**Hand-over note: hand for a 200 mm wafer transfer robot**

The customer moves single wafers between a load station and a process chuck. They need a new hand (end effector) for the robot, and spares after that: 150 a year in all. It is a mid-priced product. Cleanliness and repeatability matter more to them than the last saving.

**The wafer:** SEMI M1, 200 ±0.2 mm across, 0.725 mm thick, 53 g.

**Transfer**
- Lift pins within a 125 mm circle hold the wafer up. The hand slides in level beneath it, with 5 mm to spare on each side of the pins, then rises.
- Nothing may touch or lie under the middle 160 mm of the wafer. A sensor reads its back there.
- The door passes a hand 260 mm wide and 15 mm high.
- A wafer may arrive 2 mm off the hand's centre. Once settled, it must lie within 2 mm of its taught place, hot or cold, and level with the wrist within 0.3 mm.
- Normal moves reach 0.1 g, without slip. In a 1 g emergency stop the wafer may shift but must stay in the hand.

**Robot**
- The wrist has a round 40 mm face that looks down, with a 5 mm dowel and four No. 10 threads on a 15.7 mm square around it. The dowel is 152.4 mm from the wafer's centre. There is no air or power.
- The hand may weigh 100 g.
- Their teaching jig needs two 7 mm half-round notches, centred 228 mm apart on the cross line through the wafer's centre.

**Surroundings**
- Clean air or vacuum to 1e-6 mbar, 15 to 100 °C.
- No metal may touch the wafer, and no carbon may rub off on its back. It should not pick up static.
- Wearing parts must be changeable with the hand on the robot.

**Our means:** turning, milling, sheet metal and clean assembly in house. Suppliers do moulding, casting, ceramics, grinding, plating, anodising and fasteners.

# The design

**1. What the wafer asks of the hand**

The wafer weighs 0.053 × 9.81 = 0.52 N. A 1 g stop pushes it sideways with the same 0.52 N. These loads are tiny, so stiffness, clearance and clean contact decide the design, not strength. With no air or power at the wrist, gravity must hold the wafer and fixed stops must centre it.

**2. Beside the wafer, not beneath it**

A solid blade would cover the middle 160 mm. A closed ring could not slide past the lift pins. That leaves a straight fork or an open hoop.

Fork prongs would run outside the 160 mm circle but under the wafer for about 120 mm on each side. The guides must stand about 4.5 mm above the wafer's underside, and I want 4 mm of air beneath it. At the full 15 mm height, a prong could then be only 6.5 mm deep. The door lets the hand be wider than the wafer, so a hoop can stand beside it. An 8 mm deep rib has nearly twice the bending stiffness of that prong at equal width, (8/6.5)³ = 1.9, and leaves height to spare. I choose the hoop.

Its inside radius is 108 mm. The largest wafer, arriving 2 mm off centre, still clears it by 108 − 100.1 − 2 = 5.9 mm.

**3. How far the arms wrap round**

Each arm ends 30° past the cross line, which makes a hoop of 240°. Two limits settle this:
- At 45°, the fingers at the tips would leave a mouth of 123 mm. The lift pins need 125 + 2 × 5 = 135 mm. At 30° the mouth is 152 mm.
- At 15°, the tip guides would stop the wafer too late. A radial gap of 0.55 mm would let it slide 0.55 / sin 15° = 2.1 mm towards the mouth, even when cold. At 30° it slides 1.1 mm.

**4. A thin, deep frame**

The rib is 8 mm deep throughout. Its width falls from about 5 mm at the tang to 1.9 mm at the tips, because the bending load falls the same way.

The material is aluminium 6061-T6, hard anodised. The frame has about 29 cm³, so 79 g. The same shape would weigh about 229 g in stainless steel and 113 g in alumina, both over the limit.

A 25 × 19.5 mm window in the tang saves about 10 g. Its near wall also locates the rear guide.

**5. Three points under the wafer**

Three points cannot rock. They sit 120° apart at 91.3 mm radius and carry 0.17 N each. Three fingers, 3.5 mm wide, reach in to 88.8 mm radius, outside the sensor's 80 mm.

At full depth, a finger would lie 0.2 mm under the wafer. I cut the fingers down to 3.9 mm inside 101 mm radius, with pads of 4.2 mm for the pins. The wafer then has 4.0 mm of air above the pads.

Each contact is a domed pin of natural PEEK with an M2 stem and a hexagonal collar. It keeps metal off the wafer, has no carbon filler to rub off, and unscrews from above.

**6. Five guides round the rim**

A ledge milled in the hoop would put metal on the rim, so the guides are separate plastic pieces. Three guides would let a wafer of exactly 200 mm move 0.8 mm towards the mouth and also towards each rear side. Two more cut the rear-side play to 0.4 mm.

- **Land:** an upright wall at 100.4 mm radius. It starts 0.2 mm below the wafer and ends 0.275 mm above it, so a sideways push never meets the slope. It is flat for 4.2 mm, because the wafer's notch may lie anywhere on the rim and is about 3.5 mm wide there. A 2 mm land with round corners would sink up to 0.9 mm into the notch, and at 100 °C the wafer could then slide 1.7 + 0.9 = 2.6 mm towards the mouth.
- **Slope:** 30° from upright. It opens to 102.4 mm radius and catches the largest wafer 2.3 mm off centre.
- **Location:** a heel hooks over a flat at 113 mm radius and stops the guide inward. An M2 screw in a 2.1 mm hole stops it outward within 0.05 mm.

The rim rubs here, so the guides are static-dissipative PEEK. At 0.04 N m a screw clamps with about 0.04 / (0.2 × 0.002) = 100 N. That puts about 13 MPa on the plastic under its head, and friction far exceeds the 0.52 N push.

**7. Wrist and jig**

The tang is 41.2 mm wide, to seat the wrist's 40 mm face. Its four 5.1 mm holes are counterbored 3 mm deep from below. A standard No. 10 cap head is 4.8 mm high, so the tang with its screws takes 12.7 + 4.8 − 3 = 14.5 mm of the door's height. Counterbores 2 mm deep would make that 15.5 mm, too high for the door. The wrist and all five guides seat on the same upper face, so their heights share one zero. Two ears carry the jig's notches. Each notch leaves 2.5 mm of rib behind it.

**8. Making 150 a year**

| Piece | Process | What it asks of the shape |
|---|---|---|
| Hoop, 1 | milled from 3/8 inch plate, back first, then wafer side; hard anodised with threads and dowel hole masked | upright walls; inside corners of 3.2 mm radius or more in the outline; plain walls for holding tabs |
| Guide, 5 | milled from PEEK block | one side profile, with seat, heel, land and slope cut from one zero |
| Contact pin, 3 | hexagon milled on a PEEK rod; the rest turned in one chucking | thread relief under the collar |
| Guide screw, 5 | bought: ISO 4762 M2 × 6, stainless, black oxide, no oil | room for a key beside the guide's nose |

The thin arms are finished while a web still joins them to the plate. At 750 guides and 450 pins a year, moulds are hard to pay off.

**9. Assembly**

1. Wash and dry every piece. Hold the hoop by its tang.
2. Screw in the three pins until their collars seat, at 0.01 N m.
3. Lay the five guides on their seats, heels against the flats.
4. Fit the five screws, at 0.04 N m.
5. Check the pocket and the pin heights with a gauge wafer.
6. At the robot, set the tang on its dowel, fit the four screws, align with the jig, tighten and teach.

**10. Check against the brief**

| Target | Verdict |
|---|---|
| Lift pins, 135 mm with clearance | met: 152 mm |
| Middle 160 mm free | met once the hand is in place: fingers end on a 177.6 mm circle; on the way in, the tip fingers pass under the edge of this area, so ask the customer whether the sensor reads then |
| Door, 260 × 15 mm | met: 228 × 12.7 mm, or 14.5 mm high if the tang must pass too, with standard No. 10 cap heads |
| Catch a wafer 2 mm off centre | reach: met, 2.3 mm with the largest wafer; sliding home against the friction of the pins: to be tested |
| Settled within 2 mm | met at drawn sizes only: 1.1 mm cold with the smallest wafer; about 1.7 mm at 100 °C, with growth of the pocket and tang; the 0.3 mm left must cover machining and mounting tolerances, still to be set, and the tip guides double any radial error; the guides' lands bridge the notch wherever it lies |
| Level within 0.3 mm | to be tested; tip sag is estimated at 0.12 mm |
| No slip at 0.1 g | to be tested; needs a friction coefficient above 0.1 |
| Held at 1 g | to be tested: the upright lands stop a sideways push, but only weight holds the wafer down in a vertical stop, and at 1 g that leaves 0.52 − 0.52 = 0 N; the customer must confirm gentler vertical stops, or the hand needs a catch above the rim that moves aside to let the wafer in and out |
| 100 g | met: 82 g |
| Wrist and jig | met: dowel hole 152.4 mm from the wafer's centre, screw holes on a 15.7 mm square, 7 mm notches 228 mm apart |
| Vacuum and 100 °C | to be tested; every tapped hole is open to the back, so no gas is trapped |
| No metal on the wafer, no carbon on its back | metal: met, only PEEK touches the wafer; carbon: to be tested, since the pins are unfilled but an off-centre wafer's lower edge rubs on the dissipative guides |
| No static | missed in part: the guides are dissipative, but the pins insulate and do not drain the wafer; the pins must change, as below, and a path to earth be worked out, since the anodised tang is bare only in its dowel hole |
| Wearing parts changed on the robot | met: guides and pins come off from above |
| Mid price | not costed; all pieces, finishing and assembly must be priced at 150 a year before release |

**Trade-offs and open points**
- Unfilled pins leave no carbon on the back, at the price of the static target. Dissipative zirconia has no carbon, but it can't simply replace the PEEK. At 0.01 N m the pin's neck stretches about 4 µm in PEEK and would stretch less than 0.1 µm in zirconia, so the least settling would loosen it. Before release, a dissipative pin without carbon must be worked out: how it is held, and by trial whether it marks the wafer's back. The model doesn't have this pin.
- The pins have no lock. At 100 °C the neck outgrows the aluminium by about 2 µm, half its stretch, and creep takes more, so a clean lock has to be designed. Check their seating at each service and change them in threes.
- Only 0.75 mm of metal stands on each side of a pin's thread.
- The arm tips are thin and bend if the hand is lifted by them.
- One dowel fixes the hand's place but not its angle. The jig must set that before the screws are tightened.

design.py (build123d, millimetres) builds the pieces and their assembly, and ends with product, the parts list, where each made piece names the folder of its shop programs. Its other words: bodies: what moves as one, the first standing still; order: each copy with the way it comes from, and how far; stands: false if it is held, hung or bolted down; mounted: what a wall, door or bench holds; part_of: the larger machine; carries: the load of its use; yearly: how many are made in a year; spec: the ratings, loads, sizes and flows of such a product.

FILE: design.py
"""Passive hoop end effector for 200 mm wafers. Each piece is built with its wafer side up (+z)."""
from math import cos, hypot, isclose, radians, sin, tan

from build123d import *


# Wafer pocket: SEMI M1 wafer, 200 x 0.725. Radii and angles are about the wafer's centre.
WAFER_D = 200
POCKET_R = WAFER_D / 2 + 0.4
TANG_A, TAB_A, EAR_A, TIP_A = -90, -30, 0, 30
FINGER_ANGLES = (TANG_A, TIP_A, 180 - TIP_A)
GUIDE_ANGLES = (TANG_A, TAB_A, 180 - TAB_A, TIP_A, 180 - TIP_A)
SCREW_R, PIN_R = 110, 91.3
THREAD_D, THREAD_PITCH = 2, 0.4  # M2
TAP_DRILL_D = THREAD_D - THREAD_PITCH

# Hoop
HOOP_T, INNER_R = 8, 108
RIB_W = (5.4, 4.2, 2.9, 2.4, 1.9)  # at even steps from tang to tip
BLEND_R, EDGE_BREAK = 6, 0.2
FINGER_W, FINGER_T, FINGER_TIP_R = 3.5, 3.9, 88.8
PAD_T, PAD_END_R = 4.2, 94.7
TAB_TIP_R, TAB_CORNER_R = 101, 0.5
FLAT_R, FLAT_W, FLANK_A = 113, 5, 30  # the flats that the guides' heels hook over
BOSS_BLEND_R = 3.2
HEAD_SIDE, HEAD_R, NECK_R = 3, 107.2, 104
TAP_DEPTH = 5.6  # for the guide screws
EAR_R, EARS_W, NOTCH_D = 114, 10, 7
TANG_W, TANG_BLEND_R = 41.2, 22
WINDOW_W, WINDOW_L = 25, 19.5
# Wrist face: the robot's own pattern, for four No. 10 screws round a 5 mm dowel
WRIST_R, BOLT_PITCH, BOLT_D, DOWEL_D = 152.4, 15.7, 5.1, 5
CBORE_D, CBORE_DEPTH, CBORE_CORNER_R = 10.4, 3, 0.75

# Guide: origin on its screw's axis in the seat, +x away from the wafer
GUIDE_W, STRAP_T = 4.8, 1.6
HEEL_X, HEEL_T, HEEL_H, HEEL_CORNER_R = FLAT_R - SCREW_R, 1.6, 3, 0.5
LAND_X, LAND_CORNER_R = POCKET_R - SCREW_R, 0.3  # as wide as the guide, to bridge the wafer's notch
LAND_H = 1.2  # upright from below the wafer to above it
NOSE_BACK_X, NOSE_H, SLOPE_A = -3.2, 4.7, 30
GUIDE_HOLE_D = THREAD_D + 0.1  # close: the screw stops the guide outward, the heel inward

# Contact pin: origin under its collar; seated with 0.01 N m
COLLAR_AF, COLLAR_H = 3.5, 1.9
PIN_H, POST_D, DOME_R = 4, 2.1, 1.3
DOME_H = DOME_R - (DOME_R**2 - POST_D**2 / 4) ** 0.5
STEM_L, STEM_CHAMFER = PAD_T, 0.2
RELIEF_D, RELIEF_W = 1.5, 1.1  # thread relief

# Guide screw, ISO 4762 M2; tightened to 0.04 N m, which the PEEK strap bears without creep
SCREW_L = 6
SCREW_HEAD_D, SCREW_HEAD_H, SOCKET_AF, SOCKET_DEPTH = 3.8, 2, 1.5, 1.1

HEIGHT = HOOP_T + NOSE_H
WAFER_Z = HEIGHT - PAD_T - PIN_H


def polar(radius, angle):
    return radius * cos(radians(angle)), radius * sin(radians(angle))


SCREW_HOLES = [polar(SCREW_R, angle) for angle in GUIDE_ANGLES]
PIN_HOLES = [polar(PIN_R, angle) for angle in FINGER_ANGLES]


def lug(radius, width):
    """Corners of a lug on the rib's outside, its flat at that radius."""
    foot = width / 2 + (radius - INNER_R) * tan(radians(FLANK_A))
    return (INNER_R, -foot), (radius, -width / 2), (radius, width / 2), (INNER_R, foot)


def spoke(radius):
    """Corners of a finger or tab that reaches in to that radius."""
    side, root = FINGER_W / 2, INNER_R + 1
    return (radius, -side), (root, -side), (root, side), (radius, side)


def corners(sketch, inner, outer, angle=0, within=180):
    """A sketch's corners between two radii, near an angle or its mirror image."""
    return [v for v in sketch.vertices() if inner - 0.1 < hypot(v.X, v.Y) < outer + 0.1
            and Vector(abs(v.X), v.Y).get_angle(Vector(polar(1, angle))) < within]


def hoop_plan():
    """The hoop's outline and window."""
    step = (TIP_A - TANG_A) / (len(RIB_W) - 1)
    rim = [polar(INNER_R + width, TANG_A + k * step) for k, width in enumerate(RIB_W)]
    with BuildSketch() as plan:
        # One arm: tapering rib, tab and boss, notched ears, head and finger
        with BuildLine():
            ThreePointArc(rim[:3])
            ThreePointArc(rim[2:])
            Polyline(rim[-1], (0, 0), rim[0])
        make_face()
        Circle(INNER_R, mode=Mode.SUBTRACT)
        head = (NECK_R, 0), (FLAT_R, 0), (FLAT_R, HEAD_SIDE), (HEAD_R, HEAD_SIDE), (NECK_R, FINGER_W / 2)
        half_boss = *lug(FLAT_R, FLAT_W)[:3], (INNER_R, 0)
        for outline, angle in ((spoke(TAB_TIP_R), TAB_A), (lug(FLAT_R, FLAT_W), TAB_A), (lug(EAR_R, EARS_W), EAR_A),
                               (spoke(FINGER_TIP_R), TIP_A), (half_boss, TIP_A), (head, TIP_A)):
            Polygon(*outline, align=None, rotation=angle)
        with Locations(polar(EAR_R, EAR_A)):
            Circle(NOTCH_D / 2, mode=Mode.SUBTRACT)
        mirror(about=Plane.YZ)
        # Middle finger and tang
        Polygon(*spoke(FINGER_TIP_R), align=None, rotation=TANG_A)
        with Locations((0, -WRIST_R)):
            Circle(TANG_W / 2)
            Rectangle(TANG_W, WRIST_R - INNER_R - 1, align=(Align.CENTER, Align.MIN))
        # Blends
        fillet([v for v in corners(plan, INNER_R, EAR_R) if isclose(abs(v.X), TANG_W / 2)], TANG_BLEND_R)
        fillet(corners(plan, INNER_R, INNER_R) + corners(plan, NECK_R, NECK_R), BLEND_R)
        for angle, radius in ((TAB_A, BOSS_BLEND_R), (EAR_A, BLEND_R), (TIP_A, BOSS_BLEND_R)):
            fillet(corners(plan, INNER_R + 1, FLAT_R - 1, angle, 5), radius)
        fillet(corners(plan, TAB_TIP_R, TAB_TIP_R, TAB_A, 5), TAB_CORNER_R)
        with Locations((0, -FLAT_R - WINDOW_L / 2)):
            RectangleRounded(WINDOW_W, WINDOW_L, BLEND_R, mode=Mode.SUBTRACT)
    return plan.sketch


def make_hoop():
    with BuildPart() as hoop:
        extrude(hoop_plan(), HOOP_T, dir=(0, 0, 1))
        # Wrist holes, counterbored from the back
        with Locations(Location((0, -WRIST_R, 0), (180, 0, 0))):
            Hole(DOWEL_D / 2)
            with GridLocations(BOLT_PITCH, BOLT_PITCH, 2, 2):
                CounterBoreHole(BOLT_D / 2, CBORE_D / 2, CBORE_DEPTH)
        floors = hoop.faces().filter_by(Plane.XY).group_by(Axis.Z)[1]
        fillet([floor.outer_wire().edge() for floor in floors], CBORE_CORNER_R)
        back, *_, front = hoop.faces().sort_by(Axis.Z)
        chamfer(back.edges() + front.edges(), EDGE_BREAK)
        # Fingers stepped down clear of the wafer, each with a pad for its pin
        for level, start in ((PAD_T, FINGER_TIP_R - 1), (FINGER_T, PAD_END_R)):
            with BuildSketch(Plane.XY.offset(level)):
                with Locations(*[Rot(Z=angle) * Pos(start, 0) for angle in FINGER_ANGLES]):
                    Rectangle(TAB_TIP_R - start, 2 * FINGER_W, align=(Align.MIN, Align.CENTER))
            extrude(amount=HOOP_T, mode=Mode.SUBTRACT)
        # M2, all open to the back so that no gas is trapped
        with Locations(*[(x, y, HOOP_T) for x, y in SCREW_HOLES]):
            CounterBoreHole(TAP_DRILL_D / 2, THREAD_D / 2, TAP_DEPTH)
        with Locations(*PIN_HOLES):
            Hole(THREAD_D / 2)
    return hoop.part


def guide_plan():
    """The guide's outline: a straight bar from land to heel."""
    with BuildSketch() as plan:
        with Locations((LAND_X, 0)):
            Rectangle(HEEL_X + HEEL_T - LAND_X, GUIDE_W, align=(Align.MIN, Align.CENTER))
        fillet(plan.vertices().group_by(Axis.X)[0], LAND_CORNER_R)
        fillet(plan.vertices().group_by(Axis.X)[-1], HEEL_CORNER_R)
    return plan.sketch


def make_guide():
    back, crest = HEEL_X + HEEL_T, LAND_X + (NOSE_H - LAND_H) * tan(radians(SLOPE_A))
    with BuildPart() as guide:
        # Seat, heel, strap, nose, the slope that centres the wafer and the land that stops it
        with BuildSketch(Plane.XZ):
            Polygon((LAND_X, 0), (HEEL_X, 0), (HEEL_X, -HEEL_H), (back, -HEEL_H), (back, STRAP_T), (NOSE_BACK_X, STRAP_T),
                    (NOSE_BACK_X, NOSE_H), (crest, NOSE_H), (LAND_X, LAND_H), align=None)
        extrude(amount=GUIDE_W / 2, both=True)
        extrude(guide_plan(), NOSE_H, both=True, mode=Mode.INTERSECT)
        Hole(GUIDE_HOLE_D / 2)
    return guide.part


def make_contact_pin():
    stem, neck, post = THREAD_D / 2, RELIEF_D / 2, POST_D / 2
    with BuildPart() as pin:
        with BuildSketch(Plane.XZ):
            with BuildLine():
                Polyline((0, PIN_H), (0, -STEM_L), (stem - STEM_CHAMFER, -STEM_L), (stem, STEM_CHAMFER - STEM_L),
                         (stem, -RELIEF_W), (neck, -RELIEF_W), (neck, 0), (post, 0), (post, PIN_H - DOME_H))
                RadiusArc((post, PIN_H - DOME_H), (0, PIN_H), -DOME_R)
            make_face()
        revolve(axis=Axis.Z)
        with BuildSketch():
            RegularPolygon(COLLAR_AF / 2, 6, major_radius=False, rotation=30)
        extrude(amount=COLLAR_H)
    return pin.part


def make_guide_screw():
    with BuildPart() as screw:
        Cylinder(SCREW_HEAD_D / 2, SCREW_HEAD_H, align=(Align.CENTER, Align.CENTER, Align.MIN))
        fillet(screw.edges().sort_by(Axis.Z)[-1], EDGE_BREAK)
        Cylinder(THREAD_D / 2, SCREW_L, align=(Align.CENTER, Align.CENTER, Align.MAX))
        with BuildSketch(Plane.XY.offset(SCREW_HEAD_H)):
            RegularPolygon(SOCKET_AF / 2, 6, major_radius=False)
        extrude(amount=-SOCKET_DEPTH, mode=Mode.SUBTRACT)
    return screw.part


if __name__ == "__main__":
    hoop, guide, pin, screw = make_hoop(), make_guide(), make_contact_pin(), make_guide_screw()
    laid = Location((0, 0, HEIGHT), (0, 180, 0))
    assembly = Compound(children=[
        laid * hoop,  # Hoop-1
        *[laid * Rot(Z=angle) * Pos(SCREW_R, 0, HOOP_T) * guide for angle in GUIDE_ANGLES],  # Guide
        *[laid * Rot(Z=angle) * Pos(SCREW_R, 0, HOOP_T + STRAP_T) * screw for angle in GUIDE_ANGLES],  # Guide screw
        *[laid * Rot(Z=angle) * Pos(PIN_R, 0, PAD_T) * pin for angle in FINGER_ANGLES],  # Contact pin
    ])

GUIDES = [f"Guide-{k + 1}" for k in range(len(GUIDE_ANGLES))]
SCREWS = [f"Guide screw-{k + 1}" for k in range(len(GUIDE_ANGLES))]
PINS = [f"Contact pin-{k + 1}" for k in range(len(FINGER_ANGLES))]
M2 = {"d": THREAD_D, "pitch": THREAD_PITCH}
TAPPED = [(*at, HOOP_T, HOOP_T - TAP_DEPTH) for at in SCREW_HOLES] + [(*at, PAD_T, 0) for at in PIN_HOLES]

product = {
    "name": "200 mm wafer end effector",
    "yearly": 150,
    "part_of": "wafer transfer robot",
    "pieces": {
        # Stress-relieved T651 plate; steps and holding tabs are dressed by hand before hard anodising
        "Hoop": {"folder": "hoop", "material": "aluminium 6061-T6", "finish": "#3a413a anodised aluminium",
                 "threads": [{"male": False, **M2, "from": [x, y, mouth], "to": [x, y, end]} for x, y, mouth, end in TAPPED]},
        "Guide": {"folder": "guide", "material": "PEEK ESD", "finish": "#262a26 plastic"},
        "Contact pin": {"folder": "contact_pin", "material": "PEEK", "finish": "#8a8676 plastic",
                        "threads": [{"male": True, **M2, "from": [0, 0, -RELIEF_W], "to": [0, 0, -STEM_L]}]},
        "Guide screw": {"bought": f"ISO4762 M{THREAD_D}x{SCREW_L}", "material": "stainless steel 304", "finish": "blackened steel"},
    },
    "bodies": {"hand": ["Hoop-1"]},
    "order": [
        {"put": ["Hoop-1"]},
        {"put": PINS, "from": [0, 0, -1], "travel": 12},  # screwed in by their collars
        {"put": GUIDES, "from": [0, 0, -1], "travel": 12},
        {"put": SCREWS, "from": [0, 0, -1], "travel": 15},
    ],
    "stands": False,
    "mounted": ["Hoop-1"],  # the wrist holds only the tang, and the arms hang free
    "carries": [{"on": PINS, "newtons": 0.52, "way": [0, 0, 1]}],
    "spec": {
        "wafer": WAFER_D,
        # The pocket is all five guides over the three pins, with no closed wall or ledge
        "mates": [["Guide-1", "wafer pocket 200", [0, 0, WAFER_Z], [0, 0, -1]],
                  ["Hoop-1", f"holes {BOLT_PITCH}", [0, -WRIST_R, NOSE_H], [0, 0, -1]]],
        "vacuum": ["Hoop-1", *GUIDES, *SCREWS, *PINS],
        "mbar": 1e-6,
        "range_c": [15, 100],
        "size": [228, 232, HEIGHT],
        "grams": 82,
    },
}
